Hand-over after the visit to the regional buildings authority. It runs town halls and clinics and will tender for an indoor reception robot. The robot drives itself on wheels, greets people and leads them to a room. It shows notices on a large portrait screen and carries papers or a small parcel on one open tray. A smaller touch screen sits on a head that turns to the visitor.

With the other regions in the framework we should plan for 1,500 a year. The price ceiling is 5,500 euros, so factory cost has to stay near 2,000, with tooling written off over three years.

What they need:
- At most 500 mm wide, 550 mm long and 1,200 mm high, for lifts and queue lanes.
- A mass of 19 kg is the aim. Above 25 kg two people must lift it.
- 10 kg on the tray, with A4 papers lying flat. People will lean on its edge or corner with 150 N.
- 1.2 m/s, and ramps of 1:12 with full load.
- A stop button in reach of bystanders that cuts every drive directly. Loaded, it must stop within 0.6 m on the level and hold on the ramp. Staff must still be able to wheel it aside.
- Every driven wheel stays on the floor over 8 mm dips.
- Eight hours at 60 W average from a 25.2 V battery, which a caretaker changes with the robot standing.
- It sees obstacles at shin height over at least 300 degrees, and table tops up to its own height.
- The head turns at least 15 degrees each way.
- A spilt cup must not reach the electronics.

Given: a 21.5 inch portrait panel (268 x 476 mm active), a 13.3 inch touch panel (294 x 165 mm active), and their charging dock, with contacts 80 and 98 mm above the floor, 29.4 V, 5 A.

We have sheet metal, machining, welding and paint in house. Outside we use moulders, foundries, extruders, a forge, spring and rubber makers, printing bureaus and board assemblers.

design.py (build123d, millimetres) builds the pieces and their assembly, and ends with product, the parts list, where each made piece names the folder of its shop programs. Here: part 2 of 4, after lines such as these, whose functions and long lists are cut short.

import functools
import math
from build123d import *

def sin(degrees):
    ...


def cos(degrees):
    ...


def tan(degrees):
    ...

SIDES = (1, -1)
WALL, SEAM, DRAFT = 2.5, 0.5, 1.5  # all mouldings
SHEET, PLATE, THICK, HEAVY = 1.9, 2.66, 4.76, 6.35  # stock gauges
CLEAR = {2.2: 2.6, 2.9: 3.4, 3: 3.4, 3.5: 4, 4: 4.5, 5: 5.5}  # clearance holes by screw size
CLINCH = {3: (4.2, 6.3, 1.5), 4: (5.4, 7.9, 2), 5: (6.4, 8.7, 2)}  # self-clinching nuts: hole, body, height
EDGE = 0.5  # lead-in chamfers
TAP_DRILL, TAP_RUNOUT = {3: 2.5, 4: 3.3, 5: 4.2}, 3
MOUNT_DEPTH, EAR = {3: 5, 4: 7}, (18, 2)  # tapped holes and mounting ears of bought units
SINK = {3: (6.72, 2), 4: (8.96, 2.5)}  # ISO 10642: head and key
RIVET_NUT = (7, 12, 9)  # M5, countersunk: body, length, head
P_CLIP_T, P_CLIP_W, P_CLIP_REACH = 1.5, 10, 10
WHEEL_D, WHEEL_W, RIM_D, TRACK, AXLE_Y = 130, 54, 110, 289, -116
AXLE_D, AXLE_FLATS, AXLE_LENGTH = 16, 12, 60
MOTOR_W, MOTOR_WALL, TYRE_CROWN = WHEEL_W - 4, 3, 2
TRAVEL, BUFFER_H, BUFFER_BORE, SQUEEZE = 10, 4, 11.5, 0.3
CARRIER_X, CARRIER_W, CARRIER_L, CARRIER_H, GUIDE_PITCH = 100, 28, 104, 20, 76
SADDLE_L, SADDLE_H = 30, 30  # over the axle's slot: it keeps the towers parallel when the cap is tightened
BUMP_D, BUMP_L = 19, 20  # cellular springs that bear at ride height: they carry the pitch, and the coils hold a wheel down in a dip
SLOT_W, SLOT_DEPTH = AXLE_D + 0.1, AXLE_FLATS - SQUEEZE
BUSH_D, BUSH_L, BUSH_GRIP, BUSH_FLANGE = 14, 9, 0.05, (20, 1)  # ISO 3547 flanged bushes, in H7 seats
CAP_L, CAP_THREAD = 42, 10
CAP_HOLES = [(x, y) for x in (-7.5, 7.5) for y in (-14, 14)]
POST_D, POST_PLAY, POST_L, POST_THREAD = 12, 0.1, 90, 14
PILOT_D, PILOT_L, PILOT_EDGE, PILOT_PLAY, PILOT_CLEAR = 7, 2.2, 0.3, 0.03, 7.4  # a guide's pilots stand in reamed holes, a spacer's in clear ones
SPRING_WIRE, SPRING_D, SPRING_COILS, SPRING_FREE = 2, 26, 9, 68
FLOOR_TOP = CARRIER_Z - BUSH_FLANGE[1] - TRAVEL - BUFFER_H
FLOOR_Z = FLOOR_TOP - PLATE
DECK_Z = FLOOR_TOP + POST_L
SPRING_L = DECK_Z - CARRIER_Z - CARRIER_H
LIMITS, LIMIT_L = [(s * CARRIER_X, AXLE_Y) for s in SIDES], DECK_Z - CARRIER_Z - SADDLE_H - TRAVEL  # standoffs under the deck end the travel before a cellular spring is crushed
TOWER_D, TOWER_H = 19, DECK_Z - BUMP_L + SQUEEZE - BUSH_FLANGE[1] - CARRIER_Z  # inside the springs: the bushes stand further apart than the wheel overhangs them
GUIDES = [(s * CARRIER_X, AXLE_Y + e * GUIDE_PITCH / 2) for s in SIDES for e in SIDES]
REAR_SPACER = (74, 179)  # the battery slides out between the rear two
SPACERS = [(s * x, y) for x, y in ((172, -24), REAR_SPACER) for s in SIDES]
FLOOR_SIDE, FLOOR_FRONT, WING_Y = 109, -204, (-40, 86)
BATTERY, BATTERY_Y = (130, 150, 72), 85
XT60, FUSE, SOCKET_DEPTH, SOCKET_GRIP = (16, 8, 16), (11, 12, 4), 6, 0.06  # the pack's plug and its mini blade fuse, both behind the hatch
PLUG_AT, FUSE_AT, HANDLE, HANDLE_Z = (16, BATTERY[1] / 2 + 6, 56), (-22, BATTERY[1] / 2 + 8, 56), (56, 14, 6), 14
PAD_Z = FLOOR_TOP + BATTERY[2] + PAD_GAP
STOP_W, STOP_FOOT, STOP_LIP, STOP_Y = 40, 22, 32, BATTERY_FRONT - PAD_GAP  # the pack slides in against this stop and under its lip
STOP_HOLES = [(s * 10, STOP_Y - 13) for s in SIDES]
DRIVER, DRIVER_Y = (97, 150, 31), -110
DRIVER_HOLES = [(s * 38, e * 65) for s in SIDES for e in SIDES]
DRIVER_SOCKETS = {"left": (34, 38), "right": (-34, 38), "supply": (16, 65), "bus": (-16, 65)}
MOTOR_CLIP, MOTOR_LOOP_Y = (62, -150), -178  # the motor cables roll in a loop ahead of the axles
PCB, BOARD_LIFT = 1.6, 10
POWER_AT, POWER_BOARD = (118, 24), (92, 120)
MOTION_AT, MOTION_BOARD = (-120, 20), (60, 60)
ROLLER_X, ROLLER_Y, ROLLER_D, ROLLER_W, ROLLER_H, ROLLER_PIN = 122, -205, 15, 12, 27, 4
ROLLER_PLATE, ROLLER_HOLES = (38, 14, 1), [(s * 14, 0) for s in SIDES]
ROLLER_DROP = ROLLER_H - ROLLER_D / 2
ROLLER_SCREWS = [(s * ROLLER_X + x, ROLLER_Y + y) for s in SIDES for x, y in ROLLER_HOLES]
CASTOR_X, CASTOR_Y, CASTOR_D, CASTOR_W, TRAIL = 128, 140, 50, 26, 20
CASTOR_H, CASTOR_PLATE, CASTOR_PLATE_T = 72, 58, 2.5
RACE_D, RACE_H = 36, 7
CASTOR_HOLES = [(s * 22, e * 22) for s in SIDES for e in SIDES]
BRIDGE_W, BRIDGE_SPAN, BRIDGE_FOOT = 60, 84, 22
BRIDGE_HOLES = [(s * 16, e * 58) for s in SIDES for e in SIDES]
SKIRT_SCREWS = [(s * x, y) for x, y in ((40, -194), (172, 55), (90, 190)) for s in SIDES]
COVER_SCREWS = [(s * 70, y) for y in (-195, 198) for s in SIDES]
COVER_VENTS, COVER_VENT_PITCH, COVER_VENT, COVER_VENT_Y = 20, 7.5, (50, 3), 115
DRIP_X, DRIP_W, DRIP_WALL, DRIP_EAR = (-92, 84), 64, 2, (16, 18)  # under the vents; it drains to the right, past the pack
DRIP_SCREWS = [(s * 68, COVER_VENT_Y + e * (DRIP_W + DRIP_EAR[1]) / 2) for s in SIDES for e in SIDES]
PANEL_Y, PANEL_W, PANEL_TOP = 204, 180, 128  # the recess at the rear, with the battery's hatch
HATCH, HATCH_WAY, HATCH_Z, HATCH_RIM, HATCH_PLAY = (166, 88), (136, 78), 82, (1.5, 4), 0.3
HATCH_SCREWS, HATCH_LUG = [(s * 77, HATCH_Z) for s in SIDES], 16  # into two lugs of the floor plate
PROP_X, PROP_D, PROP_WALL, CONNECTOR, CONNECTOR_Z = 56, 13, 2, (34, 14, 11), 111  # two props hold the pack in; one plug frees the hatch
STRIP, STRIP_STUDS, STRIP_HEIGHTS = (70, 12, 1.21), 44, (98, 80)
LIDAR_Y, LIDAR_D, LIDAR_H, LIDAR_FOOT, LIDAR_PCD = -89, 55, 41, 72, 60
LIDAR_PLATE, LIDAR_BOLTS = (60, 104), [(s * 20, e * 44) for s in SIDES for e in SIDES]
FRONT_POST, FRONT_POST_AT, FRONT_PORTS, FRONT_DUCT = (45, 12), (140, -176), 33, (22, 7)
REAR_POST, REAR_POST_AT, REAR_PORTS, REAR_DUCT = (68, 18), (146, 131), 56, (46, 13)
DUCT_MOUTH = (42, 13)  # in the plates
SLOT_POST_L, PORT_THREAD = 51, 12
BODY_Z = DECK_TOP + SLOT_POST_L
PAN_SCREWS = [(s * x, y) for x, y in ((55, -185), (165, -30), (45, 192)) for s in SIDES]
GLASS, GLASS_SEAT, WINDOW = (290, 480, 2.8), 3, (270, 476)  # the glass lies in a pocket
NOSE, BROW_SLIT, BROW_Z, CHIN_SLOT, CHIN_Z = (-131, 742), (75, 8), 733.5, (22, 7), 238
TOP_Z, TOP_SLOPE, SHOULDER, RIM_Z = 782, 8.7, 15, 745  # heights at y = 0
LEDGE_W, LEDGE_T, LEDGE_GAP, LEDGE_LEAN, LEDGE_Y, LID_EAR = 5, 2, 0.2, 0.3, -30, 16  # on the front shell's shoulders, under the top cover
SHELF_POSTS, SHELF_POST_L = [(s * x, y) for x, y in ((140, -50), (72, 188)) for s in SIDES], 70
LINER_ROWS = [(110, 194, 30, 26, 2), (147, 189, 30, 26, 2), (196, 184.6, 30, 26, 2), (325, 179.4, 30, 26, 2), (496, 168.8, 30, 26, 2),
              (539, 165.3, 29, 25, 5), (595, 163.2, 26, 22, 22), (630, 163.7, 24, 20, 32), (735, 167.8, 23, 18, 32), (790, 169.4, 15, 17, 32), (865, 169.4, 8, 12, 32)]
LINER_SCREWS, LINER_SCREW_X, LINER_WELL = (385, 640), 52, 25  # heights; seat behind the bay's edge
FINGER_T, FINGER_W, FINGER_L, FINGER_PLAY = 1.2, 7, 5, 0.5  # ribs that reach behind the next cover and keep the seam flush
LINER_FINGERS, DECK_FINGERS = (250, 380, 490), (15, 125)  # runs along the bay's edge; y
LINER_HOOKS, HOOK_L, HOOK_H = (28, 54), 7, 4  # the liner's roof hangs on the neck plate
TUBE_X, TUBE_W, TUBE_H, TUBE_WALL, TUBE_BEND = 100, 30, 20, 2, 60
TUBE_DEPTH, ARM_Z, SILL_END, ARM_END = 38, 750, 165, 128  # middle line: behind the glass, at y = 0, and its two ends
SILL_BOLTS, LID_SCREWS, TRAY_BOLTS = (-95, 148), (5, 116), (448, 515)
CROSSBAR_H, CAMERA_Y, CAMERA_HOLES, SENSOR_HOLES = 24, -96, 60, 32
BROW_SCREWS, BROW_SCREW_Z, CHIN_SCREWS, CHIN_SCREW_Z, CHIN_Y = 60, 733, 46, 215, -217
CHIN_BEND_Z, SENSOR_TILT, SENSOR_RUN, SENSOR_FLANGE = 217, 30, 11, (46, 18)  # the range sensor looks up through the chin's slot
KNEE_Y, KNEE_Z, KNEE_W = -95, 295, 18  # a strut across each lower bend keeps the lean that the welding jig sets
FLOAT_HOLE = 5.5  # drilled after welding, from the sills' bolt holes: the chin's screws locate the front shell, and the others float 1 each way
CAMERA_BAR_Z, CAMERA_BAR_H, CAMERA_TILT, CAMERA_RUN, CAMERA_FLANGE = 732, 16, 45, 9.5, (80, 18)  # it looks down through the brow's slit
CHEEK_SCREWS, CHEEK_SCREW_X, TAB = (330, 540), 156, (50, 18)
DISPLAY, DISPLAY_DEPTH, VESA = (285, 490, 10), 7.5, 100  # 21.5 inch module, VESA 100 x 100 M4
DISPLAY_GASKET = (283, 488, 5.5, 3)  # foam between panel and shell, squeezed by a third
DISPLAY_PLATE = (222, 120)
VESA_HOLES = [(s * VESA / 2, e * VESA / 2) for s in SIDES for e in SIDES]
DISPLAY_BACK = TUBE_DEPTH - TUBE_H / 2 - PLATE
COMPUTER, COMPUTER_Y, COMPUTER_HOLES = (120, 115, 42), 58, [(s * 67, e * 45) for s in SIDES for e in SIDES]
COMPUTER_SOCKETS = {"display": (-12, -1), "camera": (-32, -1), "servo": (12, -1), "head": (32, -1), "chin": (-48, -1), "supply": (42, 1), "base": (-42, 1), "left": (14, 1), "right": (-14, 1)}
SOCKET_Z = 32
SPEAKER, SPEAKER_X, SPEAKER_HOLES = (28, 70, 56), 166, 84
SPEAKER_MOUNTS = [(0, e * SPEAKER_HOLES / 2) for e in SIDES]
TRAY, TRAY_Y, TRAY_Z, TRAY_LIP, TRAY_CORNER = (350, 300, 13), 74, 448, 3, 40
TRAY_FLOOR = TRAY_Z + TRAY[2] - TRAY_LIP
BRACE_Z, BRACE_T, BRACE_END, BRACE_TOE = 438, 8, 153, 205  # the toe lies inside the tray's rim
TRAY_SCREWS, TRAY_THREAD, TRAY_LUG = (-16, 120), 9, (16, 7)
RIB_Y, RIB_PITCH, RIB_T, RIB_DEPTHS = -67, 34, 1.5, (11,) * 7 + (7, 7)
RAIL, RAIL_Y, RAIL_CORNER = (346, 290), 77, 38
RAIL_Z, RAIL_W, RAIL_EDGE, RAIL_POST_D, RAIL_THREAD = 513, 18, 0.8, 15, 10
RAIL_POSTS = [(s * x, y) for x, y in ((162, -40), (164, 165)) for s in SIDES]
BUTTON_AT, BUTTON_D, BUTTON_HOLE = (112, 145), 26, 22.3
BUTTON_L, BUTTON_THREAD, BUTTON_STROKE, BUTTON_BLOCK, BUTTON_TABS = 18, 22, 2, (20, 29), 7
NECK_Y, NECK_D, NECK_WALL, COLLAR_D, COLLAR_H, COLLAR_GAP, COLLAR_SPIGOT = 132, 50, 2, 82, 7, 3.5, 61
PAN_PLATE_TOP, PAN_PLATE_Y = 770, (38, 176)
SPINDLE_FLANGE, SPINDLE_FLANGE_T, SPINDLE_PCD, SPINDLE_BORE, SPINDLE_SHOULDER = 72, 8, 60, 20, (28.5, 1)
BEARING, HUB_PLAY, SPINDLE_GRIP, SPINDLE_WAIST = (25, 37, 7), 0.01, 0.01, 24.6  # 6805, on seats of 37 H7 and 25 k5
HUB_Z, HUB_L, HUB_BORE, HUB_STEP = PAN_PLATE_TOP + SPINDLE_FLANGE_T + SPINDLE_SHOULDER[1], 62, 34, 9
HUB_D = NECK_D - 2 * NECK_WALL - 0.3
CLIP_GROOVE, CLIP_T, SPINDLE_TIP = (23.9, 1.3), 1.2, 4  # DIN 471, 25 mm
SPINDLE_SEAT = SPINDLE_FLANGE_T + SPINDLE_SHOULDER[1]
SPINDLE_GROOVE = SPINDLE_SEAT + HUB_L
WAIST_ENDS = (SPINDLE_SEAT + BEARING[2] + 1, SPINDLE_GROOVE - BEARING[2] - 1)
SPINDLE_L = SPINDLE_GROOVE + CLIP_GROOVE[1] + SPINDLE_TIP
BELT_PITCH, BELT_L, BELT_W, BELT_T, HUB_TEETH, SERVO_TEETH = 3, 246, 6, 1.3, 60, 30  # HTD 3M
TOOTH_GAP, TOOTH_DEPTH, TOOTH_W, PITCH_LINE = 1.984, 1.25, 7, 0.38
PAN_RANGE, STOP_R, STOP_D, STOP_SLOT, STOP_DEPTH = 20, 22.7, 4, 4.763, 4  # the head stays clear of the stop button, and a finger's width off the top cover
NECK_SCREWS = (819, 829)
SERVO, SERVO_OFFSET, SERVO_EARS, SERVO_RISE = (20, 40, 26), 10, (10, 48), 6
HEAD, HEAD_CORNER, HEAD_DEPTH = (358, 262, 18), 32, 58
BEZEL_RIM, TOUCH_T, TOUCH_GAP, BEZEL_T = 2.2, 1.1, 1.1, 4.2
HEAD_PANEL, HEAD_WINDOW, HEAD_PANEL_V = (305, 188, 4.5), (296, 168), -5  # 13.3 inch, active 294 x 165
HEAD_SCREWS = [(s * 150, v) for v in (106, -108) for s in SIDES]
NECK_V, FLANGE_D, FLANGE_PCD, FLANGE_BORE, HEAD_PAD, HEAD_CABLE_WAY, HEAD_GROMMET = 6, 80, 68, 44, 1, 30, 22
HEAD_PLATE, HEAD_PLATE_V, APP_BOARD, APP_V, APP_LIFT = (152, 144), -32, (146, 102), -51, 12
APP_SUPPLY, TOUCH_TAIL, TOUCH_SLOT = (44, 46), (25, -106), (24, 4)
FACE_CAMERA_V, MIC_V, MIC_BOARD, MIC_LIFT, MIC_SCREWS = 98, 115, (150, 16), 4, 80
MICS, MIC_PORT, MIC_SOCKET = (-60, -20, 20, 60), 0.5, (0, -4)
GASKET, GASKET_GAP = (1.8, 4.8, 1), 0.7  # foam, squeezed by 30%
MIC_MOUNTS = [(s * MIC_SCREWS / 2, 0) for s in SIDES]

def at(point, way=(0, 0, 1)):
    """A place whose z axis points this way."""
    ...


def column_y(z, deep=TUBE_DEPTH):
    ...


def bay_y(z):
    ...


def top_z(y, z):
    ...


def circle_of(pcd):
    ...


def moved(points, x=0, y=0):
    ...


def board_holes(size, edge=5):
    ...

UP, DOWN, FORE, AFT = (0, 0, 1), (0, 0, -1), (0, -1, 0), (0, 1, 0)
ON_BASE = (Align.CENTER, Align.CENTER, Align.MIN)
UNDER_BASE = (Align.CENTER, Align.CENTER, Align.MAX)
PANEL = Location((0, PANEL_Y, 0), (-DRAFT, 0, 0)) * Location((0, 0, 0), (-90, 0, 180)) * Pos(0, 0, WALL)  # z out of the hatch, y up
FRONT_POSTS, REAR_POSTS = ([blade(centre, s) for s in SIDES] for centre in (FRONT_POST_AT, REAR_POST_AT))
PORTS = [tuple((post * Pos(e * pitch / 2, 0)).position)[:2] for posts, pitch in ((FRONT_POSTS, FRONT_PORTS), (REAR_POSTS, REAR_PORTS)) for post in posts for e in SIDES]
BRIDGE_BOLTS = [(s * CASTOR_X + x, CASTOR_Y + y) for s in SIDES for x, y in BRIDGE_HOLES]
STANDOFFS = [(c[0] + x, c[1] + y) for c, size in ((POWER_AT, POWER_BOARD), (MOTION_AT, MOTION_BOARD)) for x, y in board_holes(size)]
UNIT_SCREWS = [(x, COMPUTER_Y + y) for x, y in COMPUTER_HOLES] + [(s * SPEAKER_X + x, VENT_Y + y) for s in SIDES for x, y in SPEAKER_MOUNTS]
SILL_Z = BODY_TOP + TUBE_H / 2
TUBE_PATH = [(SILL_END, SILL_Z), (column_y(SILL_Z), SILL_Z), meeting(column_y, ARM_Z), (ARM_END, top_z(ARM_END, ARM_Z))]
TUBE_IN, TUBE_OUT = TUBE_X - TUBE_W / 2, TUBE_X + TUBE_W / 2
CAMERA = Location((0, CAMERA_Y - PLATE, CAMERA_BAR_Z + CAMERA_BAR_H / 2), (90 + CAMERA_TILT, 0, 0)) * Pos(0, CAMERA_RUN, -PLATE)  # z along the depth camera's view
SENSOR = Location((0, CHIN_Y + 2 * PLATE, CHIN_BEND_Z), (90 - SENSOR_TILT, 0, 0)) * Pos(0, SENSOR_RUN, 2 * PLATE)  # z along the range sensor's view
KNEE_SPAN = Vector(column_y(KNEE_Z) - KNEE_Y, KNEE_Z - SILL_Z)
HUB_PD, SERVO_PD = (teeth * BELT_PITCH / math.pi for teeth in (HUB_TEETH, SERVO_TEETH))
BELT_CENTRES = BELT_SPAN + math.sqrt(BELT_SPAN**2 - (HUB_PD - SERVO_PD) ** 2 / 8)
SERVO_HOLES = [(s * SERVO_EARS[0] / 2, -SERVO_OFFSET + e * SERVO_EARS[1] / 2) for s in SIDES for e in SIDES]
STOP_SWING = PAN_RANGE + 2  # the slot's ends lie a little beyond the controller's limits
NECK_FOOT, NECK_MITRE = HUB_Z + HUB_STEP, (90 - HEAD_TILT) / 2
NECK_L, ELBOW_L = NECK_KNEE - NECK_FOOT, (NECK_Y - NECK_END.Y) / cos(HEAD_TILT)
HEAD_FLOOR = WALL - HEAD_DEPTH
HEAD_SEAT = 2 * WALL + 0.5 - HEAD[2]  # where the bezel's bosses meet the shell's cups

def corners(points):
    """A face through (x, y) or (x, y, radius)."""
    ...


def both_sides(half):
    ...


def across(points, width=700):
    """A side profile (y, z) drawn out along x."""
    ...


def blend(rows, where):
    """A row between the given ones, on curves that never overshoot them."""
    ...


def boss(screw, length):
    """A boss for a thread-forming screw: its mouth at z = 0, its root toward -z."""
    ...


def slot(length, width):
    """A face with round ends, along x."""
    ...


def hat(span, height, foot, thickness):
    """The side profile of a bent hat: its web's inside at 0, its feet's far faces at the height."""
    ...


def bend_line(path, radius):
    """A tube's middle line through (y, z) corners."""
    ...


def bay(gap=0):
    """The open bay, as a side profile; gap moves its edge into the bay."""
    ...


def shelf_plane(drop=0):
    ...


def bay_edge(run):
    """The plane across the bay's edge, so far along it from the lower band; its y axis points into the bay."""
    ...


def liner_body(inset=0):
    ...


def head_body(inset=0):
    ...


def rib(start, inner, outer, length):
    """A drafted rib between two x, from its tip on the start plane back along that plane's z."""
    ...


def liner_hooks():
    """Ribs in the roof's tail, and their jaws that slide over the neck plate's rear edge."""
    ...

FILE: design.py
def make_bay_liner():
    flanks = [(Plane(bay_edge(run).origin - Vector(0, FINGER_L, 0), (1, 0, 0), AFT), blend(LINER_ROWS, run)[1]) for run in LINER_FINGERS]
    webs, jaws = liner_hooks()
    with BuildPart() as room:
        add(liner_body(WALL))
        add([rib(tip, s * (half - WALL - FINGER_W), s * (half + 5), 35) for tip, half in flanks for s in SIDES], mode=Mode.SUBTRACT)
        add(webs, mode=Mode.SUBTRACT)
    with BuildPart() as liner:
        add(liner_body())
        add(room.part, mode=Mode.SUBTRACT)
        add(across(bay(SEAM)), mode=Mode.INTERSECT)
        split(bisect_by=shelf_plane(-0.3))
        add([rib(tip, s * (half - WALL - FINGER_W), s * (half - WALL - FINGER_PLAY), FINGER_L + 2 * SEAM) for tip, half in flanks for s in SIDES])
        add(jaws)
        with Locations([at((s * LINER_SCREW_X, bay_y(z) + LINER_WELL, z), AFT) for z in LINER_SCREWS for s in SIDES]):
            Cylinder(CLEAR[4] / 2, 8, mode=Mode.SUBTRACT)
        with BuildSketch(Plane.XZ.offset(60)):  # the tray arms pass here
            with Locations([(s * (TUBE_OUT + BRACE_T / 2), (BRACE_Z + TRAY_FLOOR - WALL) / 2) for s in SIDES]):
                RectangleRounded(BRACE_T + 3, TRAY_FLOOR - WALL - BRACE_Z + 3, 1.5)
        extrude(amount=40, mode=Mode.SUBTRACT)
    return liner.part


def tray_notches():  # in the front edge, over the arms
    with BuildPart() as notches:
        with BuildSketch(Plane((0, TRAY_Y - TRAY[1] / 2, TRAY_FLOOR - WALL))):
            with Locations([(s * (TUBE_OUT + BRACE_T / 2), 0) for s in SIDES]):
                Rectangle(BRACE_T + 1.5, 10)
        extrude(amount=-TRAY[2], taper=-2)
    return notches.part


TRAY_FIXINGS = [(s * (TUBE_OUT + BRACE_T / 2), y) for y in TRAY_SCREWS for s in SIDES]


def make_tray():
    floor = TRAY_FLOOR - WALL
    with BuildPart() as tray:
        with BuildSketch(Plane((0, TRAY_Y, TRAY_Z))):
            RectangleRounded(TRAY[0], TRAY[1], TRAY_CORNER)
        extrude(amount=TRAY[2], taper=1)
        fillet(tray.faces().sort_by(Axis.Z)[-1].edges(), 1)
        with BuildSketch(Plane((0, TRAY_Y, TRAY_Z))):
            RectangleRounded(TRAY[0] - 4, TRAY[1] - 4, TRAY_CORNER - 2)
        extrude(amount=floor - TRAY_Z, taper=2, mode=Mode.SUBTRACT)
        with BuildSketch(Plane((0, TRAY_Y, TRAY_FLOOR))):
            RectangleRounded(TRAY[0] - 2 * WALL, TRAY[1] - 2 * WALL, TRAY_CORNER - WALL)
        extrude(amount=TRAY_LIP, taper=-2, mode=Mode.SUBTRACT)
        for k, depth in enumerate(RIB_DEPTHS):  # between the arms
            with BuildSketch(Plane((0, RIB_Y + k * RIB_PITCH, floor))):
                Rectangle(2 * TUBE_OUT - 2, RIB_T)
            extrude(amount=-depth, taper=0.6)
        with BuildSketch(Plane.XY.offset(floor)):  # lugs that locate it between the arms
            with Locations([(s * (TUBE_OUT - LEDGE_GAP - RIB_T / 2), y) for y in TRAY_SCREWS for s in SIDES]):
                Rectangle(RIB_T, TRAY_LUG[0])
        extrude(amount=-TRAY_LUG[1], taper=0.6)
        with Locations([(x, y, TRAY_FLOOR) for x, y in TRAY_FIXINGS]):
            CounterSinkHole(CLEAR[3] / 2, SINK[3][0] / 2, WALL, counter_sink_angle=90)
        add(tray_notches(), mode=Mode.SUBTRACT)
        with Locations([(x, y, floor) for x, y in RAIL_POSTS]):
            Cylinder(CLEAR[4] / 2, WALL, align=ON_BASE, mode=Mode.SUBTRACT)
    return tray.part


def make_head_shell():
    with BuildPart() as shell:
        add(head_body())
        add(head_body(WALL), mode=Mode.SUBTRACT)
        split(bisect_by=Plane.XY.offset(-BEZEL_T - 0.2), keep=Keep.BOTTOM)
        with BuildSketch(Plane((0, HEAD_PLATE_V, HEAD_FLOOR))):  # the floor is thicker under the head plate
            RectangleRounded(HEAD_PLATE[0] + 4, HEAD_PLATE[1] + 3, 10)
        extrude(amount=HEAD_PAD, taper=75)
        with BuildSketch(Plane((0, NECK_V, -HEAD_DEPTH))):  # cable way, neck screws and vents
            Circle(HEAD_CABLE_WAY / 2)
            with Locations(circle_of(FLANGE_PCD)):
                Circle(CLEAR[4] / 2)
            with GridLocations(240, 7, 2, 7):
                SlotOverall(44, 3)
        extrude(amount=WALL + HEAD_PAD, mode=Mode.SUBTRACT)
        with Locations([(x, v, WALL - HEAD[2]) for x, v in HEAD_SCREWS]):
            Cylinder(CLEAR[2.9] / 2, 8, mode=Mode.SUBTRACT)
    return shell.part


def make_head_bezel():
    with BuildPart() as bezel:
        with BuildSketch(Plane.XY.offset(-BEZEL_T)):
            RectangleRounded(HEAD[0], HEAD[1], HEAD_CORNER)
        extrude(amount=BEZEL_T, taper=DRAFT)
        fillet(bezel.faces().sort_by(Axis.Z)[-1].edges(), 1)
        with BuildSketch():
            RectangleRounded(HEAD[0] - 2 * BEZEL_RIM, HEAD[1] - 2 * BEZEL_RIM, HEAD_CORNER - BEZEL_RIM)
        extrude(amount=-TOUCH_T - 0.3, mode=Mode.SUBTRACT)
        with BuildSketch(Plane.XY.offset(-BEZEL_T)):  # a lip inside the shell
            RectangleRounded(HEAD[0] - 6, HEAD[1] - 6, HEAD_CORNER - 3)
            RectangleRounded(HEAD[0] - 9, HEAD[1] - 9, HEAD_CORNER - 4.5, mode=Mode.SUBTRACT)
        extrude(amount=-2.5)
        with Locations([at((x, v, HEAD_SEAT), DOWN) for x, v in HEAD_SCREWS]):
            add(boss(2.9, -HEAD_SEAT - BEZEL_T))
        with Locations([at((x, MIC_V, GASKET_GAP - BEZEL_T - MIC_LIFT), DOWN) for x in MICS]):  # sound pipes
            add(boss(2.2, MIC_LIFT - GASKET_GAP))
        with Locations([at((x, MIC_V, -BEZEL_T - MIC_LIFT), DOWN) for x, _ in MIC_MOUNTS]):
            add(boss(2.2, MIC_LIFT))
        with Locations([(x, MIC_V, -BEZEL_T - MIC_LIFT) for x, _ in MIC_MOUNTS]):
            Cone(0.93, 0.87, MIC_LIFT + 1.4, align=ON_BASE, mode=Mode.SUBTRACT)
        with BuildSketch():
            with Locations((0, HEAD_PANEL_V)):
                RectangleRounded(*HEAD_WINDOW, 2)
            with Locations((0, FACE_CAMERA_V)):
                Circle(3.2)
            with Locations([(x, MIC_V) for x in MICS]):
                Circle(0.4 * 2.2)
            with Locations(TOUCH_TAIL):
                SlotOverall(*TOUCH_SLOT)
        extrude(amount=-BEZEL_T, mode=Mode.SUBTRACT)
    return bezel.part


# ---------------------------------------------------------------- sheet metal: but for the rail and the tray arms
def flange(length, height, thickness, lean=0):
    """A flange along x, bent up from a plate's edge at y = 0; the height counts from the plate's underside, and it may lean outward."""
    t, setback = thickness, thickness * tan(45 - lean / 2)
    y, z = 2 * setback + height * sin(lean), height * cos(lean)
    return across([(0, 0), (2 * setback, 0, 2 * t), (y, z), (y - t * cos(lean), z + t * sin(lean)), (setback, t, t), (0, t)], length)


def holes(*patterns):
    """Faces for lists of holes: (places, diameter), ..."""
    return [Face(Wire.make_circle(diameter / 2)).moved(Pos(*place)) for places, diameter in patterns for place in places]


def ducts():
    return [post * slot(*DUCT_MOUTH) for post in REAR_POSTS]


def windows(*rows):
    """Openings that save weight, each with its twin on the other side: x, y, width, length."""
    return [Pos(x, y) * corners([(s * width / 2, e * length / 2, min(width, length, 36) / 3) for s, e in ((1, 1), (-1, 1), (-1, -1), (1, -1))])
            for offset, y, width, length in rows for x in sorted({offset, -offset})]


def make_floor_plate():
    tongue, wing, bay_x, cap = BATTERY[0] / 2 + SEAM - PLATE, 184, CARRIER_X - CARRIER_W / 2 - 3, CAP_L / 2 + 2
    (post_x, post_y), (lug_x, lug_y) = REAR_SPACER, SKIRT_SCREWS[-2]
    nose, toe = AXLE_Y - cap, ROLLER_SCREWS[0][0] + 8
    tail = PANEL_Y - WALL / cos(DRAFT) + FLOOR_Z * tan(DRAFT) - 2 * PLATE * tan(45 - DRAFT / 2)
    half = [(bay_x - 20, FLOOR_FRONT, 20), (bay_x + 10, ROLLER_Y - 8, 20), (toe, ROLLER_Y - 8, 7), (toe, ROLLER_Y + 7, 7), (FLOOR_SIDE, ROLLER_Y + 20, 8),
            (FLOOR_SIDE, nose, 3), (bay_x, nose, 4), (bay_x, AXLE_Y + cap, 4), (FLOOR_SIDE, AXLE_Y + cap, 3),
            (FLOOR_SIDE, WING_Y[0], 6), (wing, WING_Y[0], 8), (wing, WING_Y[1], 10), (tongue, WING_Y[1], 5),
            (tongue, post_y - 9, 2), (post_x + 10, post_y - 9, 5), (lug_x + 8, lug_y - 7, 5), (lug_x + 8, tail, 7)]
    with BuildPart() as plate:
        with BuildSketch():
            add(corners(both_sides(half)))
            add(holes((GUIDES, PILOT_D), (SPACERS, PILOT_CLEAR), (SKIRT_SCREWS + ROLLER_SCREWS, CLINCH[4][0]), (STANDOFFS, CLEAR[3]),
                      (STOP_HOLES + [(x, DRIVER_Y + y) for x, y in DRIVER_HOLES], CLEAR[4])), mode=Mode.SUBTRACT)
            add(windows((0, BATTERY_Y + 8, 84, 154), (0, DRIVER_Y, 116, 110), (120, 20, 72, 36), (118, 63, 66, 18)), mode=Mode.SUBTRACT)
        extrude(amount=PLATE)
        with Locations([Location((s * tongue, 130, 0), (0, 0, -s * 90)) for s in SIDES]):  # the battery's cradle
            add(flange(74, 22, PLATE))
        with Locations([(x, tail) for x, _ in HATCH_SCREWS]):  # the hatch's lugs lean with the skirt
            add(flange(HATCH_LUG, HATCH_Z + HATCH_LUG / 2 - FLOOR_Z, PLATE, DRAFT))
        with BuildSketch(Plane(Pos(0, 0, -FLOOR_Z) * PANEL).offset(-2 * WALL)):
            add(holes((HATCH_SCREWS, CLINCH[4][0])))
        extrude(amount=-PLATE, mode=Mode.SUBTRACT)
    return plate.part


CLIP_SCREWS = [(s * (MOTOR_CLIP[0] + P_CLIP_REACH), MOTOR_CLIP[1]) for s in SIDES]


def make_chassis_deck():
    ahead, behind = (COVER_VENT_Y + e * (DRIP_W / 2 - DRIP_WALL - 2) for e in (-1, 1))
    beside = DRIP_X[1] - DRIP_WALL - 2  # the middle opening clears the vents, and leaves four ears for the drip tray
    middle = [(60, -26, 12), (60, ahead, 3), (beside, ahead, 6), (beside, 102, 6), (118, 102, 12), (118, 164, 12), (beside, 164, 6), (beside, behind, 6), (60, behind, 3), (60, 194, 12)]
    with BuildPart() as deck:
        with BuildSketch():
            RectangleRounded(385, 430, 70)
            add(holes((GUIDES, PILOT_D), (SPACERS, PILOT_CLEAR), (PORTS + BRIDGE_BOLTS, CLEAR[5]), (LIMITS, CLEAR[4]),
                      (COVER_SCREWS + CLIP_SCREWS + DRIP_SCREWS + [(x, LIDAR_Y + y) for x, y in LIDAR_BOLTS], CLINCH[4][0]), ([(0, LIDAR_Y)], LIDAR_FOOT + 2)), mode=Mode.SUBTRACT)
            add(ducts(), mode=Mode.SUBTRACT)
            with Locations([(s * TRACK / 2, AXLE_Y + 16) for s in SIDES]):
                RectangleRounded(WHEEL_W + 8, 98, 8, mode=Mode.SUBTRACT)
            add([corners(both_sides(middle)), *windows((122, 16, 76, 96), (0, -172, 104, 56), (64, -88, 34, 92))], mode=Mode.SUBTRACT)
        extrude(amount=PLATE)
    return deck.part


def make_lidar_plate():  # under the deck, so that the lidar comes out downward
    with BuildPart() as plate:
        with BuildSketch():
            RectangleRounded(*LIDAR_PLATE, 8)
            add(holes((LIDAR_BOLTS, CLEAR[4]), (circle_of(LIDAR_PCD), CLEAR[3]), ([(0, 0)], 18)), mode=Mode.SUBTRACT)
        extrude(amount=SHEET)
    return plate.part


def make_castor_bridge():
    with BuildPart() as bridge:
        add(across(hat(BRIDGE_SPAN, DECK_Z - CASTOR_H - PLATE, BRIDGE_FOOT + PLATE, PLATE), BRIDGE_W))
        with BuildSketch(Plane.XY.offset(-PLATE)):
            add(holes((CASTOR_HOLES + BRIDGE_HOLES, CLINCH[5][0]), ([(0, 0)], 32)))
        extrude(amount=DECK_Z - CASTOR_H, mode=Mode.SUBTRACT)
        with BuildSketch(Plane.XZ):
            add(windows((0, (DECK_Z - CASTOR_H) / 2 - PLATE, 32, 34)))
        extrude(amount=BRIDGE_SPAN / 2 + PLATE, both=True, mode=Mode.SUBTRACT)
    return bridge.part


def make_battery_stop():  # the back of its upright at y = 0
    t, high = SHEET, PAD_Z - FLOOR_TOP
    with BuildPart() as stop:
        add(across([(-STOP_FOOT, 0), (0, 0, 2 * t), (0, high, t), (STOP_LIP, high), (STOP_LIP, high + t), (-t, high + t, 2 * t), (-t, t, t), (-STOP_FOOT, t)], STOP_W))
        with BuildSketch():
            add(holes((moved(STOP_HOLES, 0, -STOP_Y), CLINCH[4][0])))
        extrude(amount=t, mode=Mode.SUBTRACT)
    return stop.part


def make_axle_cap():  # it stands off the carrier and bears on the axle's flat; its screws take 1.4 N m
    with BuildPart() as cap:
        with BuildSketch():
            RectangleRounded(CARRIER_W, CAP_L, 4)
            add(holes((CAP_HOLES, CLEAR[4])), mode=Mode.SUBTRACT)
        extrude(amount=HEAVY)
    return cap.part


def make_charging_strip():
    with BuildPart() as strip:
        with BuildSketch():
            SlotOverall(*STRIP[:2])
            with GridLocations(STRIP_STUDS, 0, 2, 1):
                Circle(2, mode=Mode.SUBTRACT)
        extrude(amount=STRIP[2])
    return strip.part


def make_body_floor():
    front, bend, seat = CHIN_Y + 2 * PLATE, CHIN_BEND_Z - BODY_Z, Plane(Pos(0, 0, -BODY_Z) * SENSOR)
    with BuildPart() as floor:
        with BuildSketch():
            add(corners(both_sides([(185, front, 50), (185, 166, 20), (80, 206, 20)])))
            add(holes((PORTS, CLEAR[5]), (PAN_SCREWS + UNIT_SCREWS, CLINCH[4][0]), ([(s * TUBE_X, y) for s in SIDES for y in SILL_BOLTS], CLINCH[5][0]),
                      (SHELF_POSTS, CLEAR[4])), mode=Mode.SUBTRACT)
            add(ducts(), mode=Mode.SUBTRACT)
            add(windows((0, -94, 150, 152), (0, COMPUTER_Y, 96, 100), (0, 152, 130, 44), (146, -105, 46, 76), (114, 26, 64, 124)), mode=Mode.SUBTRACT)
        extrude(amount=PLATE)
        add(Location((0, front, 0), (0, 0, 180)) * flange(2 * CHIN_SCREWS + 20, CHIN_SCREW_Z + 8 - BODY_Z, PLATE))
        with BuildSketch(Plane.XZ.offset(-CHIN_Y)):
            add(holes(([(s * CHIN_SCREWS, CHIN_SCREW_Z - BODY_Z) for s in SIDES], CLEAR[3.5])))
            with Locations((0, bend + 4)):  # the sensor's tongue is cut free, with a relief on each side
                Rectangle(SENSOR_FLANGE[0] + 3, 8)
                with GridLocations(SENSOR_FLANGE[0] + 3, 0, 2, 1):
                    SlotOverall(16, 3, rotation=90)
        extrude(amount=-PLATE, mode=Mode.SUBTRACT)
        with BuildSketch(Plane((0, CHIN_Y, bend))):  # and bent back
            Rectangle(SENSOR_FLANGE[0], PLATE, align=(Align.CENTER, Align.MIN))
        revolve(axis=Axis((0, front, bend), (-1, 0, 0)), revolution_arc=SENSOR_TILT)
        with BuildSketch(seat):
            with Locations((0, -SENSOR_RUN)):
                Rectangle(*SENSOR_FLANGE, align=(Align.CENTER, Align.MIN))
            add(holes(([(0, 0)], 7), ([(s * SENSOR_HOLES / 2, 0) for s in SIDES], CLEAR[3])), mode=Mode.SUBTRACT)
        extrude(amount=-PLATE)
    return floor.part


def crossbar(legs, *patterns, height=CROSSBAR_H):
    """A U between the uprights: its web's outer face at y = 0, its legs toward +y."""
    t, w = PLATE, TUBE_IN
    with BuildPart() as bar:
        with BuildSketch(Plane.XY.offset(-height / 2)):
            add(corners([(w, legs), (w - t, legs), (w - t, t, t), (t - w, t, t), (t - w, legs), (-w, legs), (-w, 0, 2 * t), (w, 0, 2 * t)]))
        extrude(amount=height)
        with BuildSketch(Plane.XZ):
            add(holes(*patterns))
        extrude(amount=-t, mode=Mode.SUBTRACT)
    return bar.part


def liner_seat(z):
    return bay_y(z) + LINER_WELL - WALL


def liner_crossbar(z):
    return crossbar(round(liner_seat(z) - column_y(z) + 3), ([(s * LINER_SCREW_X, 0) for s in SIDES], CLINCH[4][0]))


def make_lower_crossbar():
    return liner_crossbar(LINER_SCREWS[0])


def make_upper_crossbar():
    return liner_crossbar(LINER_SCREWS[1])


def make_camera_bracket():
    seat = Plane(Pos(0, -CAMERA_Y, -CAMERA_BAR_Z) * CAMERA)
    with BuildPart() as bracket:
        add(crossbar(56, ([(s * BROW_SCREWS, BROW_SCREW_Z - CAMERA_BAR_Z) for s in SIDES], FLOAT_HOLE), height=CAMERA_BAR_H))
        with BuildSketch(Plane.XY.offset(CAMERA_BAR_H / 2)):  # the camera's flange is bent forward from the top edge
            Rectangle(CAMERA_FLANGE[0], PLATE, align=(Align.CENTER, Align.MIN))
        revolve(axis=Axis((0, -PLATE, CAMERA_BAR_H / 2), (1, 0, 0)), revolution_arc=CAMERA_TILT)
        with BuildSketch(seat):
            with Locations((0, -CAMERA_RUN)):
                Rectangle(*CAMERA_FLANGE, align=(Align.CENTER, Align.MIN))
            RectangleRounded(11, 7.5, 1, mode=Mode.SUBTRACT)
            add(holes(([(s * CAMERA_HOLES / 2, 0) for s in SIDES], CLEAR[3])), mode=Mode.SUBTRACT)
        extrude(amount=-PLATE)
    return bracket.part

def make_display_plate():
    with BuildPart() as plate:
        with BuildSketch():
            RectangleRounded(*DISPLAY_PLATE, 5)
            add(holes((VESA_HOLES, CLEAR[4])), mode=Mode.SUBTRACT)
            RectangleRounded(160, 70, 15, mode=Mode.SUBTRACT)
        extrude(amount=PLATE)
    return plate.part


def make_shell_tab():
    with BuildPart() as tab:
        with BuildSketch():
            add(corners([(0, -TAB[1] / 2), (TAB[0], -TAB[1] / 2, 6), (TAB[0], TAB[1] / 2, 6), (0, TAB[1] / 2)]))
            add(holes(([(CHEEK_SCREW_X - TUBE_OUT, 0)], FLOAT_HOLE)), mode=Mode.SUBTRACT)
        extrude(amount=PLATE)
    return tab.part


def make_knee_strut():  # it laps the sill and the upright on their outside
    with BuildPart() as strut:
        with BuildSketch():
            SlotCenterToCenter(round(KNEE_SPAN.length), KNEE_W)
        extrude(amount=PLATE)
    return strut.part


def make_neck_plate():
    front, rear = (y - NECK_Y for y in PAN_PLATE_Y)
    with BuildPart() as plate:
        with BuildSketch():
            add(corners(both_sides([(TUBE_IN, front, 3), (TUBE_IN, ARM_END - NECK_Y, 10), (LINER_HOOKS[1] + 8, rear, 8)])))
            add(holes((circle_of(SPINDLE_PCD), CLEAR[5]), ([(0, 0)], SPINDLE_BORE + 6), ([(x, y - BELT_CENTRES) for x, y in SERVO_HOLES], 3)), mode=Mode.SUBTRACT)
            with Locations((0, -BELT_CENTRES - SERVO_OFFSET)):
                RectangleRounded(SERVO[0] + 1, SERVO[1] + 1.5, 1, mode=Mode.SUBTRACT)
            add(windows((46, -63, 54, 46)), mode=Mode.SUBTRACT)
        extrude(amount=THICK)
    return plate.part


def make_tray_arm():  # it stands against the upright's outside; its x and y are the robot's y and z
    top, high = TRAY_FLOOR - WALL, TRAY_BOLTS[1] + 10
    with BuildPart() as arm:
        with BuildSketch():
            add(corners([(column_y(BRACE_Z) - 10, BRACE_Z, 3), (BRACE_END - 13, BRACE_Z, 3), (BRACE_END - 2, TRAY_Z, 4), (BRACE_TOE, TRAY_Z, 3), (BRACE_TOE, top, 2), (-92, top, 10),
                         (column_y(high) + 8, high, 5), (column_y(high) - 10, high, 5)]))
            add(holes(([(column_y(z), z) for z in TRAY_BOLTS], CLEAR[5])), mode=Mode.SUBTRACT)
        extrude(amount=BRACE_T)
        with Locations([at((y, top, BRACE_T / 2), AFT) for y in TRAY_SCREWS]):
            add(tapped(3, TRAY_THREAD), mode=Mode.SUBTRACT)
    return arm.part


def rail_ring():
    with BuildPart() as ring:
        with BuildSketch():
            with Locations((0, RAIL_Y)):
                RectangleRounded(*RAIL, RAIL_CORNER)
                RectangleRounded(RAIL[0] - 2 * RAIL_W, RAIL[1] - 2 * RAIL_W, RAIL_CORNER - RAIL_W, mode=Mode.SUBTRACT)
        extrude(amount=THICK)
    return ring.part


def make_rail():
    with BuildPart() as rail:
        add(rail_ring())
        chamfer(rail.faces().filter_by(Plane.XY).edges(), RAIL_EDGE)
        with Locations([(x, y, THICK) for x, y in RAIL_POSTS]):
            CounterSinkHole(CLEAR[4] / 2, SINK[4][0] / 2, counter_sink_angle=90)
    return rail.part


def make_neck_flange():
    with BuildPart() as disc:
        with BuildSketch():
            Circle(FLANGE_D / 2)
            add(holes(([(0, 0)], FLANGE_BORE), (circle_of(FLANGE_PCD), 4)), mode=Mode.SUBTRACT)
        extrude(amount=HEAVY)
    return disc.part


def make_head_plate():
    with BuildPart() as plate:
        with BuildSketch():
            with Locations((0, HEAD_PLATE_V)):
                RectangleRounded(*HEAD_PLATE, 8)
            add(holes(([(0, NECK_V)], HEAD_GROMMET), (moved(circle_of(FLANGE_PCD), 0, NECK_V), CLEAR[4]), (moved(board_holes(APP_BOARD), 0, APP_V), CLINCH[3][0])), mode=Mode.SUBTRACT)
            add(windows((0, -63, 120, 62)), mode=Mode.SUBTRACT)
        extrude(amount=SHEET)
    return plate.part


# ---------------------------------------------------------------- tubes and profiles
def upright_holes(side):
    """Each hole of an upright, the sill's first: where it enters, its direction and its diameter. A screw goes in through the large hole and clamps the far wall only."""
    across_top = Vector(0, -sin(TOP_SLOPE), cos(TOP_SLOPE))
    seats = [*((Vector(0, y, SILL_Z), Vector(DOWN), TUBE_H, CLEAR[5], 11) for y in SILL_BOLTS),
             *((Vector(0, y, top_z(y, ARM_Z)), across_top, TUBE_H, CLEAR[3.5], 8.5) for y in LID_SCREWS)]
    return [row for middle, way, size, clear, access in seats for row in ((middle - way * size / 2, way, access), (middle + way * size / 2, -way, clear))]


def rivet_nut_seats(side):
    return [at((side * TUBE_W / 2, column_y(z), z), (side, 0, 0)) for z in TRAY_BOLTS]


def upright(side):  # sill, upright and top arm in one length
    with BuildPart() as tube:
        with BuildSketch(Plane.XZ.offset(-SILL_END)):
            with Locations((0, SILL_Z)):
                Rectangle(TUBE_W, TUBE_H)
                Rectangle(TUBE_W - 2 * TUBE_WALL, TUBE_H - 2 * TUBE_WALL, mode=Mode.SUBTRACT)
        sweep(path=bend_line(TUBE_PATH, TUBE_BEND))
        for point, way, diameter in upright_holes(side):
            with Locations(at(point, way)):
                Cylinder(diameter / 2, TUBE_WALL + 1, align=ON_BASE, mode=Mode.SUBTRACT)
        with Locations(rivet_nut_seats(side)):
            CounterSinkHole(RIVET_NUT[0] / 2, RIVET_NUT[2] / 2, TUBE_WALL + 1, counter_sink_angle=90)
    return tube.part


def make_left_upright():
    return upright(1)


def make_right_upright():
    return upright(-1)


def make_neck_tube():
    with BuildPart() as tube:
        add(sleeve(NECK_D - 2 * NECK_WALL, NECK_D, NECK_L + NECK_D))
        split(bisect_by=Plane(Location((0, 0, NECK_L), (NECK_MITRE, 0, 0))), keep=Keep.BOTTOM)  # the mitre behind the head
        with Locations([at((0, 0, z - NECK_FOOT), AFT) for z in NECK_SCREWS]):
            Cylinder(CLEAR[4] / 2, NECK_D, align=ON_BASE, mode=Mode.SUBTRACT)
    return tube.part


def make_neck_elbow():  # from the flange at z = 0 back to the mitre
    with BuildPart() as tube:
        with Locations((0, 0, -ELBOW_L - NECK_D)):
            add(sleeve(NECK_D - 2 * NECK_WALL, NECK_D, ELBOW_L + NECK_D))
        split(bisect_by=Plane(Location((0, 0, -ELBOW_L), (-NECK_MITRE, 0, 0))))
    return tube.part


def slot_post(size, ports, duct):
    """An extruded blade with a duct, and two screw ports tapped M5 from both ends."""
    with BuildPart() as post:
        with BuildSketch():
            SlotOverall(*size)
            RectangleRounded(*duct, 3, mode=Mode.SUBTRACT)
            with GridLocations(ports, 0, 2, 1):
                Circle(4.2 / 2, mode=Mode.SUBTRACT)
        extrude(amount=SLOT_POST_L)
        with Locations((0, 0, PORT_THREAD / 2), (0, 0, SLOT_POST_L - PORT_THREAD / 2)):
            with GridLocations(ports, 0, 2, 1):
                Cylinder(5 / 2, PORT_THREAD, mode=Mode.SUBTRACT)
    return post.part


def make_front_post():
    return slot_post(FRONT_POST, FRONT_PORTS, FRONT_DUCT)


def make_rear_post():
    return slot_post(REAR_POST, REAR_PORTS, REAR_DUCT)


# ---------------------------------------------------------------- turned and milled pieces


def tapped(size, thread):
    """A blind tapped hole from z = 0 down: lead-in, thread, the drill's run-out and its point."""
    core, bottom = TAP_DRILL[size] / 2, -thread - TAP_RUNOUT
    profile = [(0, 0), (size / 2 + 0.3, 0), (size / 2, -0.3), (size / 2, -thread), (core, -thread), (core, bottom), (0, bottom - core / tan(70))]
    return Solid.revolve(Plane.XZ * corners(profile), 360, Axis.Z)


def pillar(diameter, length, size, thread, pilot=(0, 0)):
    """pilot: diameter and length of a spigot at each end."""
    with BuildPart() as post:
        Cylinder(diameter / 2, length, align=ON_BASE)
        chamfer(post.edges().filter_by(GeomType.CIRCLE), EDGE)
        if pilot[1]:
            with Locations((0, 0, length / 2)):
                Cylinder(pilot[0] / 2, length + 2 * pilot[1])
            ends = post.edges().sort_by(Axis.Z)
            chamfer([ends[0], ends[-1]], PILOT_EDGE)
        with Locations(at((0, 0, -pilot[1]), DOWN), at((0, 0, length + pilot[1]))):
            add(tapped(size, thread), mode=Mode.SUBTRACT)
    return post.part


def make_chassis_post():  # spacer between the plates, and guide of a wheel carrier
    return pillar(POST_D - POST_PLAY, POST_L, 5, POST_THREAD, (PILOT_D - PILOT_PLAY, PILOT_L))


def make_rail_post():
    return pillar(RAIL_POST_D, RAIL_Z - TRAY_FLOOR, 4, RAIL_THREAD)


def make_wheel_carrier():
    with BuildPart() as carrier:
        Box(CARRIER_W, CARRIER_L, CARRIER_H, align=ON_BASE)
        Box(CARRIER_W, SADDLE_L, SADDLE_H, align=ON_BASE)
        Box(CARRIER_W, SLOT_W, SLOT_DEPTH, align=ON_BASE, mode=Mode.SUBTRACT)
        with GridLocations(0, GUIDE_PITCH, 1, 2):
            Cylinder(TOWER_D / 2, TOWER_H, align=ON_BASE)
            Cylinder(BUSH_D / 2, TOWER_H, align=ON_BASE, mode=Mode.SUBTRACT)
            with Locations(at((0, 0, 0)), at((0, 0, TOWER_H), DOWN)):
                Cone(BUSH_D / 2 + EDGE, BUSH_D / 2, EDGE, align=ON_BASE, mode=Mode.SUBTRACT)
        with Locations([at((x, y, 0), DOWN) for x, y in CAP_HOLES]):
            add(tapped(4, CAP_THREAD), mode=Mode.SUBTRACT)
    return carrier.part


def make_neck_spindle():  # seats for two 6805 bearings and a DIN 471 circlip
    bore, seat, rim, shoulder, groove = SPINDLE_BORE / 2, (BEARING[0] + SPINDLE_GRIP) / 2, SPINDLE_FLANGE / 2, SPINDLE_SHOULDER[0] / 2, CLIP_GROOVE[0] / 2
    waist = SPINDLE_WAIST / 2
    with BuildPart() as spindle:
        with BuildSketch(Plane.XZ):
            Polygon((bore, EDGE), (bore + EDGE, 0), (rim, 0), (rim, SPINDLE_FLANGE_T - EDGE), (rim - EDGE, SPINDLE_FLANGE_T), (shoulder, SPINDLE_FLANGE_T), (shoulder, SPINDLE_SEAT), (seat, SPINDLE_SEAT),
                    (seat, WAIST_ENDS[0]), (waist, WAIST_ENDS[0] + 1), (waist, WAIST_ENDS[1] - 1), (seat, WAIST_ENDS[1]),
                    (seat, SPINDLE_GROOVE), (groove, SPINDLE_GROOVE), (groove, SPINDLE_GROOVE + CLIP_GROOVE[1]), (seat, SPINDLE_GROOVE + CLIP_GROOVE[1]),
                    (seat, SPINDLE_L - EDGE), (seat - EDGE, SPINDLE_L), (bore + EDGE, SPINDLE_L), (bore, SPINDLE_L - EDGE), align=None)
        revolve()
        with BuildSketch():
            add(holes((circle_of(SPINDLE_PCD), 5), ([(0, e * STOP_R) for e in SIDES], STOP_D)))
        extrude(amount=SPINDLE_FLANGE_T, mode=Mode.SUBTRACT)
    return spindle.part


def tooth_gaps(pitch_diameter, teeth):
    """The grooves of a timing pulley: round at the root, open to the rim."""
    root = pitch_diameter / 2 - PITCH_LINE - TOOTH_DEPTH
    return [Rot(0, 0, 360 * k / teeth) * Pos(root + 1.5, 0) * slot(3, TOOTH_GAP) for k in range(teeth)]


def make_neck_hub():  # the large pulley and the bearings' housing in one
    rim, seat, bore, spigot, width = HUB_PD / 2 - PITCH_LINE, (BEARING[1] + HUB_PLAY) / 2, HUB_BORE / 2, HUB_D / 2, BEARING[2]
    with BuildPart() as hub:
        with BuildSketch(Plane.XZ):
            Polygon((seat + EDGE, 0), (rim, 0), (rim, TOOTH_W), (NECK_D / 2, TOOTH_W), (NECK_D / 2, HUB_STEP), (spigot, HUB_STEP), (spigot, HUB_L - EDGE), (spigot - EDGE, HUB_L),
                    (seat + EDGE, HUB_L), (seat, HUB_L - EDGE), (seat, HUB_L - width), (bore, HUB_L - width), (bore, width), (seat, width), (seat, EDGE), align=None)
        revolve()
        with BuildSketch():
            add(tooth_gaps(HUB_PD, HUB_TEETH))
        extrude(amount=TOOTH_W, mode=Mode.SUBTRACT)
        with BuildSketch():
            for middle in (90, 270):
                SlotArc(Edge.make_circle(STOP_R, start_angle=middle - STOP_SWING, end_angle=middle + STOP_SWING), STOP_SLOT)
        extrude(amount=STOP_DEPTH, mode=Mode.SUBTRACT)
        with Locations([at((0, 0, z - HUB_Z), AFT) for z in NECK_SCREWS]):
            Cylinder(4 / 2, NECK_D, align=ON_BASE, mode=Mode.SUBTRACT)
    return hub.part


def sleeve(bore, outside, length):
    with BuildPart() as ring:
        Cylinder(outside / 2, length, align=ON_BASE)
        Cylinder(bore / 2, length, align=ON_BASE, mode=Mode.SUBTRACT)
    return ring.part


def make_wheel_spring():  # the room that the coil takes
    return sleeve(SPRING_D - 2 * SPRING_WIRE, SPRING_D, SPRING_L)


# ---------------------------------------------------------------- the maker's circuit boards, bare
def circuit_board(size, mounts, diameter, *patterns):
    with BuildPart() as board:
        with BuildSketch():
            RectangleRounded(*size, 3)
            add(holes((mounts, diameter), *patterns), mode=Mode.SUBTRACT)
        extrude(amount=PCB)
    return board.part


def make_power_board():
    return circuit_board(POWER_BOARD, board_holes(POWER_BOARD), 3.2)


def make_motion_board():
    return circuit_board(MOTION_BOARD, board_holes(MOTION_BOARD), 3.2)


def make_microphone_strip():
    return circuit_board(MIC_BOARD, MIC_MOUNTS, 2.7, ([(x, 0) for x in MICS], MIC_PORT))


# ---------------------------------------------------------------- bought units, by their outsides


def make_hub_stator():  # z runs outward along the axle
    with BuildPart() as stator:
        with Locations((0, 0, -AXLE_LENGTH)):
            Cylinder(AXLE_D / 2, AXLE_LENGTH + MOTOR_W / 2 - MOTOR_WALL - 0.1, align=ON_BASE)
            with GridLocations(AXLE_FLATS + 6, 0, 2, 1):
                Box(6, AXLE_D, AXLE_LENGTH - TRACK / 2 + CARRIER_X + CARRIER_W / 2, align=ON_BASE, mode=Mode.SUBTRACT)
            Cylinder(4, AXLE_LENGTH - 10, align=ON_BASE, mode=Mode.SUBTRACT)
        Cylinder(RIM_D / 2 - 8.5, 28)
        Cylinder(14, MOTOR_W - 2 * MOTOR_WALL - 0.2)
    return stator.part


def make_hub_rotor():
    with BuildPart() as rotor:
        Cylinder(RIM_D / 2, MOTOR_W)
        Cylinder(RIM_D / 2 - 8, MOTOR_W - 2 * MOTOR_WALL, mode=Mode.SUBTRACT)
        with Locations((0, 0, -MOTOR_W / 2 - 4)):  # the inner bearing's boss
            Cone(15, 18, 4, align=ON_BASE)
            Cylinder(AXLE_D / 2 + 0.03, 4 + MOTOR_WALL, align=ON_BASE, mode=Mode.SUBTRACT)
        with Locations((0, 0, MOTOR_W / 2)):
            Cone(30, 26, 2, align=ON_BASE)
        with Locations((0, 0, MOTOR_W / 2), (0, 0, -MOTOR_W / 2)):  # the side covers' sunk screws
            with PolarLocations(RIM_D / 2 - 5, 6, start_angle=30):
                Cylinder(3, 3, mode=Mode.SUBTRACT)
    return rotor.part


def make_tyre():
    rim, tread, half = RIM_D / 2, WHEEL_D / 2, WHEEL_W / 2
    with BuildPart() as tyre:
        with BuildSketch(Plane.XZ) as section:
            with BuildLine():
                Polyline((tread - TYRE_CROWN, half), (rim, half), (rim, -half), (tread - TYRE_CROWN, -half))
                ThreePointArc((tread - TYRE_CROWN, -half), (tread, 0), (tread - TYRE_CROWN, half))
            make_face()
            fillet(section.vertices().group_by(Axis.X)[1], 3)
        revolve()
    return tyre.part


def make_castor_plate():
    with BuildPart() as plate:
        with BuildSketch():
            RectangleRounded(CASTOR_PLATE, CASTOR_PLATE, 6)
            add(holes((CASTOR_HOLES, CLEAR[5])), mode=Mode.SUBTRACT)
        extrude(amount=-CASTOR_PLATE_T)
        Cylinder(5, CASTOR_PLATE_T + RACE_H + 2.6, align=UNDER_BASE)
        with Locations((0, 0, -CASTOR_PLATE_T - RACE_H - 2.6)):
            Cylinder(8, 2, align=UNDER_BASE)
    return plate.part


def make_castor_fork():
    top, axle = -CASTOR_PLATE_T - 0.05, CASTOR_D / 2 - CASTOR_H
    crown = top - RACE_H
    with BuildPart() as fork:
        with BuildSketch(Plane.YZ):
            add(corners([(-15, crown), (-15, crown - 10, 6), (TRAIL - 5, axle - 8, 7), (TRAIL + 9, axle - 8, 7), (17, crown)]))
        extrude(amount=CASTOR_W / 2 + 2.5, both=True)
        with Locations((0, 0, crown - 2.5)):
            Box(CASTOR_W + 1, 100, 100, align=UNDER_BASE, mode=Mode.SUBTRACT)
        with Locations((0, 0, top)):
            Cylinder(RACE_D / 2, RACE_H, align=UNDER_BASE)
            Cylinder(5.03, RACE_H + 3, align=UNDER_BASE, mode=Mode.SUBTRACT)
        with Locations((0, TRAIL, axle)):
            Cylinder(3, CASTOR_W + 8, rotation=(0, 90, 0))
    return fork.part


def make_castor_wheel():
    with BuildPart() as wheel:
        Cylinder(CASTOR_D / 2, CASTOR_W)
        fillet(wheel.edges().filter_by(GeomType.CIRCLE), 5)
        Cylinder(3.03, CASTOR_W, mode=Mode.SUBTRACT)
    return wheel.part


def make_roller_fork():
    length, width, thickness = ROLLER_PLATE
    inside = ROLLER_W / 2 + 0.5
    with BuildPart() as fork:
        with BuildSketch():
            RectangleRounded(length, width, 3)
            add(holes((ROLLER_HOLES, CLEAR[4])), mode=Mode.SUBTRACT)
        extrude(amount=-thickness)
        with BuildSketch(Plane.YZ.offset(inside)):
            add(corners([(width / 2, 0), (-width / 2, 0), (-ROLLER_PIN, -ROLLER_DROP - ROLLER_PIN, 3), (ROLLER_PIN, -ROLLER_DROP - ROLLER_PIN, 3)]))
        extrude(amount=thickness)
        mirror(about=Plane.YZ)
        with Locations(at((0, 0, -ROLLER_DROP), (1, 0, 0))):
            Cylinder(ROLLER_PIN / 2, 2 * inside)
    return fork.part


def make_roller():
    with BuildPart() as roller:
        Cylinder(ROLLER_D / 2, ROLLER_W)
        fillet(roller.edges().filter_by(GeomType.CIRCLE), 1.5)
        Cylinder(ROLLER_PIN / 2 + 0.05, ROLLER_W, mode=Mode.SUBTRACT)
    return roller.part


def make_bush():  # its flange lies on z = 0
    with BuildPart() as bush:
        Cylinder(BUSH_FLANGE[0] / 2, BUSH_FLANGE[1], align=ON_BASE)
        Cylinder((BUSH_D + BUSH_GRIP) / 2, BUSH_L - BUSH_FLANGE[1], align=UNDER_BASE)
        Cylinder(POST_D / 2, 2 * BUSH_L, mode=Mode.SUBTRACT)
    return bush.part


def make_droop_buffer():
    return sleeve(BUFFER_BORE, 18, BUFFER_H)


def make_bump_stop():
    return sleeve(BUFFER_BORE, BUMP_D, BUMP_L)


def unit(size, corner, blocks=(), mounts=(), screw=4):
    """A case that stands on z = 0, with sockets (centre, size) and tapped holes in its base."""
    with BuildPart() as case:
        with BuildSketch():
            RectangleRounded(size[0], size[1], corner)
        extrude(amount=size[2])
        for centre, block in blocks:
            with Locations(centre):
                Box(*block)
        if mounts:
            with Locations(list(mounts)):
                Cylinder(screw / 2, MOUNT_DEPTH[screw], align=ON_BASE, mode=Mode.SUBTRACT)
    return case.part


def ears(places):
    """Mounting ears, each with a hole for M4."""
    with BuildPart() as tabs:
        with BuildSketch():
            with Locations(list(places)):
                RectangleRounded(EAR[0], EAR[0], 3)
                Circle(CLEAR[4] / 2, mode=Mode.SUBTRACT)
        extrude(amount=EAR[1])
    return tabs.part


def make_battery():
    with BuildPart() as pack:
        Box(*BATTERY, align=ON_BASE)
        fillet(pack.edges(), 4)
        with Locations(Vector(PLUG_AT) - Vector(XT60[0] / 2, 0, 0)):  # its socket opens to the left
            Box(2 * SOCKET_DEPTH, XT60[1] + 4, XT60[2] + 4)
        with Locations((FUSE_AT[0], BATTERY[1] / 2, FUSE_AT[2])):
            Box(FUSE[0] + 6, SOCKET_DEPTH + 2, FUSE[2] + 6, align=(Align.CENTER, Align.MIN, Align.CENTER))
        with Locations(PLUG_AT):
            Box(XT60[0], XT60[1] - SOCKET_GRIP, XT60[2] - SOCKET_GRIP, mode=Mode.SUBTRACT)
        with Locations(FUSE_AT):
            Box(FUSE[0] - SOCKET_GRIP, FUSE[1], FUSE[2] - SOCKET_GRIP, mode=Mode.SUBTRACT)
        with BuildSketch(Plane((0, BATTERY[1] / 2, HANDLE_Z))):
            RectangleRounded(HANDLE[0], 2 * HANDLE[1], 6)
            RectangleRounded(HANDLE[0] - 6, 2 * HANDLE[1] - 6, 3, mode=Mode.SUBTRACT)
        extrude(amount=HANDLE[2] / 2, both=True)
    return pack.part


def block(size):
    with BuildPart() as body:
        Box(*size)
    return body.part


def make_battery_plug():
    return block(XT60)


def make_main_fuse():
    return block(FUSE)


def make_hatch_connector():  # both halves, with the latch on top
    return unit(CONNECTOR, 1, [((4, 0, CONNECTOR[2] + 1), (12, 4, 2))])


def make_motor_driver():
    with BuildPart() as driver:
        add(unit(DRIVER, 3, [((x, y, DRIVER[2] + 4), (14, 12, 8)) for x, y in DRIVER_SOCKETS.values()], DRIVER_HOLES))
        with Locations((0, -25, DRIVER[2])):
            with GridLocations(8, 0, 11, 1):
                Box(5, 90, 8, align=UNDER_BASE, mode=Mode.SUBTRACT)
    return driver.part


def make_lidar():
    with BuildPart() as lidar:
        Cylinder(LIDAR_FOOT / 2, 8, align=ON_BASE)
        Cylinder(LIDAR_D / 2, LIDAR_H, align=ON_BASE)
        fillet(lidar.edges().sort_by(Axis.Z)[-1], 2)
        with Locations((0, 0, 23)):  # its window
            add(sleeve(LIDAR_D - 2, LIDAR_D + 2, 12), mode=Mode.SUBTRACT)
        Box(10, 8, 5, align=UNDER_BASE)
        with Locations(circle_of(LIDAR_PCD)):
            Cylinder(3 / 2, MOUNT_DEPTH[3], align=ON_BASE, mode=Mode.SUBTRACT)
    return lidar.part


def make_computer():
    with BuildPart() as computer:
        add(unit(COMPUTER, 8, [((x, e * COMPUTER[1] / 2, SOCKET_Z), (12, 8, 9)) for x, e in COMPUTER_SOCKETS.values()]))
        add(ears(COMPUTER_HOLES))
        with Locations((0, 0, COMPUTER[2])):  # cooling fins, in line with the side vents
            with GridLocations(0, 8, 1, 12):
                Box(COMPUTER[0], 6, 12, align=UNDER_BASE, mode=Mode.SUBTRACT)
    return computer.part


def make_speaker():
    with BuildPart() as speaker:
        add(unit(SPEAKER, 4, [((-SPEAKER[0] / 2, 0, SOCKET_Z + 14), (8, 10, 7))]))
        add(ears(SPEAKER_MOUNTS))
        with Locations(at((SPEAKER[0] / 2, 0, SPEAKER[2] / 2 + 2), (-1, 0, 0))):
            Cone(23, 8, 7, align=ON_BASE, mode=Mode.SUBTRACT)
    return speaker.part


def make_display():  # its back at z = 0
    box = DISPLAY_BACK - DISPLAY_DEPTH - DISPLAY[2]
    with BuildPart() as display:
        with Locations((0, 0, box)):
            Box(*DISPLAY, align=ON_BASE)
        add(unit((150, 300, box + 1), 6, [((0, 0, -8), (26, 20, 16))], VESA_HOLES))  # its driver
    return display.part


def make_display_gasket():
    width, height, band, thickness = DISPLAY_GASKET
    with BuildPart() as gasket:
        with BuildSketch():
            Rectangle(width, height)
            Rectangle(width - 2 * band, height - 2 * band, mode=Mode.SUBTRACT)
        extrude(amount=thickness)
    return gasket.part


def make_front_glass():
    return unit(GLASS, 2)


def sensor(size, nose, pitch, socket):
    """A sensor on a bracket: its back at z = 0, its window on a nose, its socket through the bracket."""
    with BuildPart() as module:
        add(unit(size, 2, [((0, 0, -2.5), socket)], [(s * pitch / 2, 0) for s in SIDES], 3))
        with BuildSketch(Plane.XY.offset(size[2])):
            SlotOverall(*nose[:2])
        extrude(amount=nose[2])
    return module.part


def make_depth_camera():
    return sensor((80, 14, 9), (BROW_SLIT[0] - 2, BROW_SLIT[1] - 1.5, 12), CAMERA_HOLES, (8, 6, 5))


def make_range_sensor():
    return sensor((42, 10, 12), (CHIN_SLOT[0] - 4, CHIN_SLOT[1] - 3, 6), SENSOR_HOLES, (4.5, 4, 5))


def make_stop_button():
    with BuildPart() as button:
        Cylinder(BUTTON_D / 2 + 1.5, 1, align=ON_BASE)
        Cylinder(BUTTON_THREAD / 2, BUTTON_L, align=UNDER_BASE)
        Cylinder(BUTTON_BLOCK[0] / 2, BUTTON_BLOCK[1], align=UNDER_BASE)
        with Locations((0, 0, -BUTTON_BLOCK[1])):  # the tabs of its two contacts
            with GridLocations(9, 6, 2, 2):
                Box(0.8, 2.8, BUTTON_TABS, align=UNDER_BASE)
        with Locations((0, 0, 1)):
            Cylinder(8, 8, align=UNDER_BASE, mode=Mode.SUBTRACT)
    return button.part
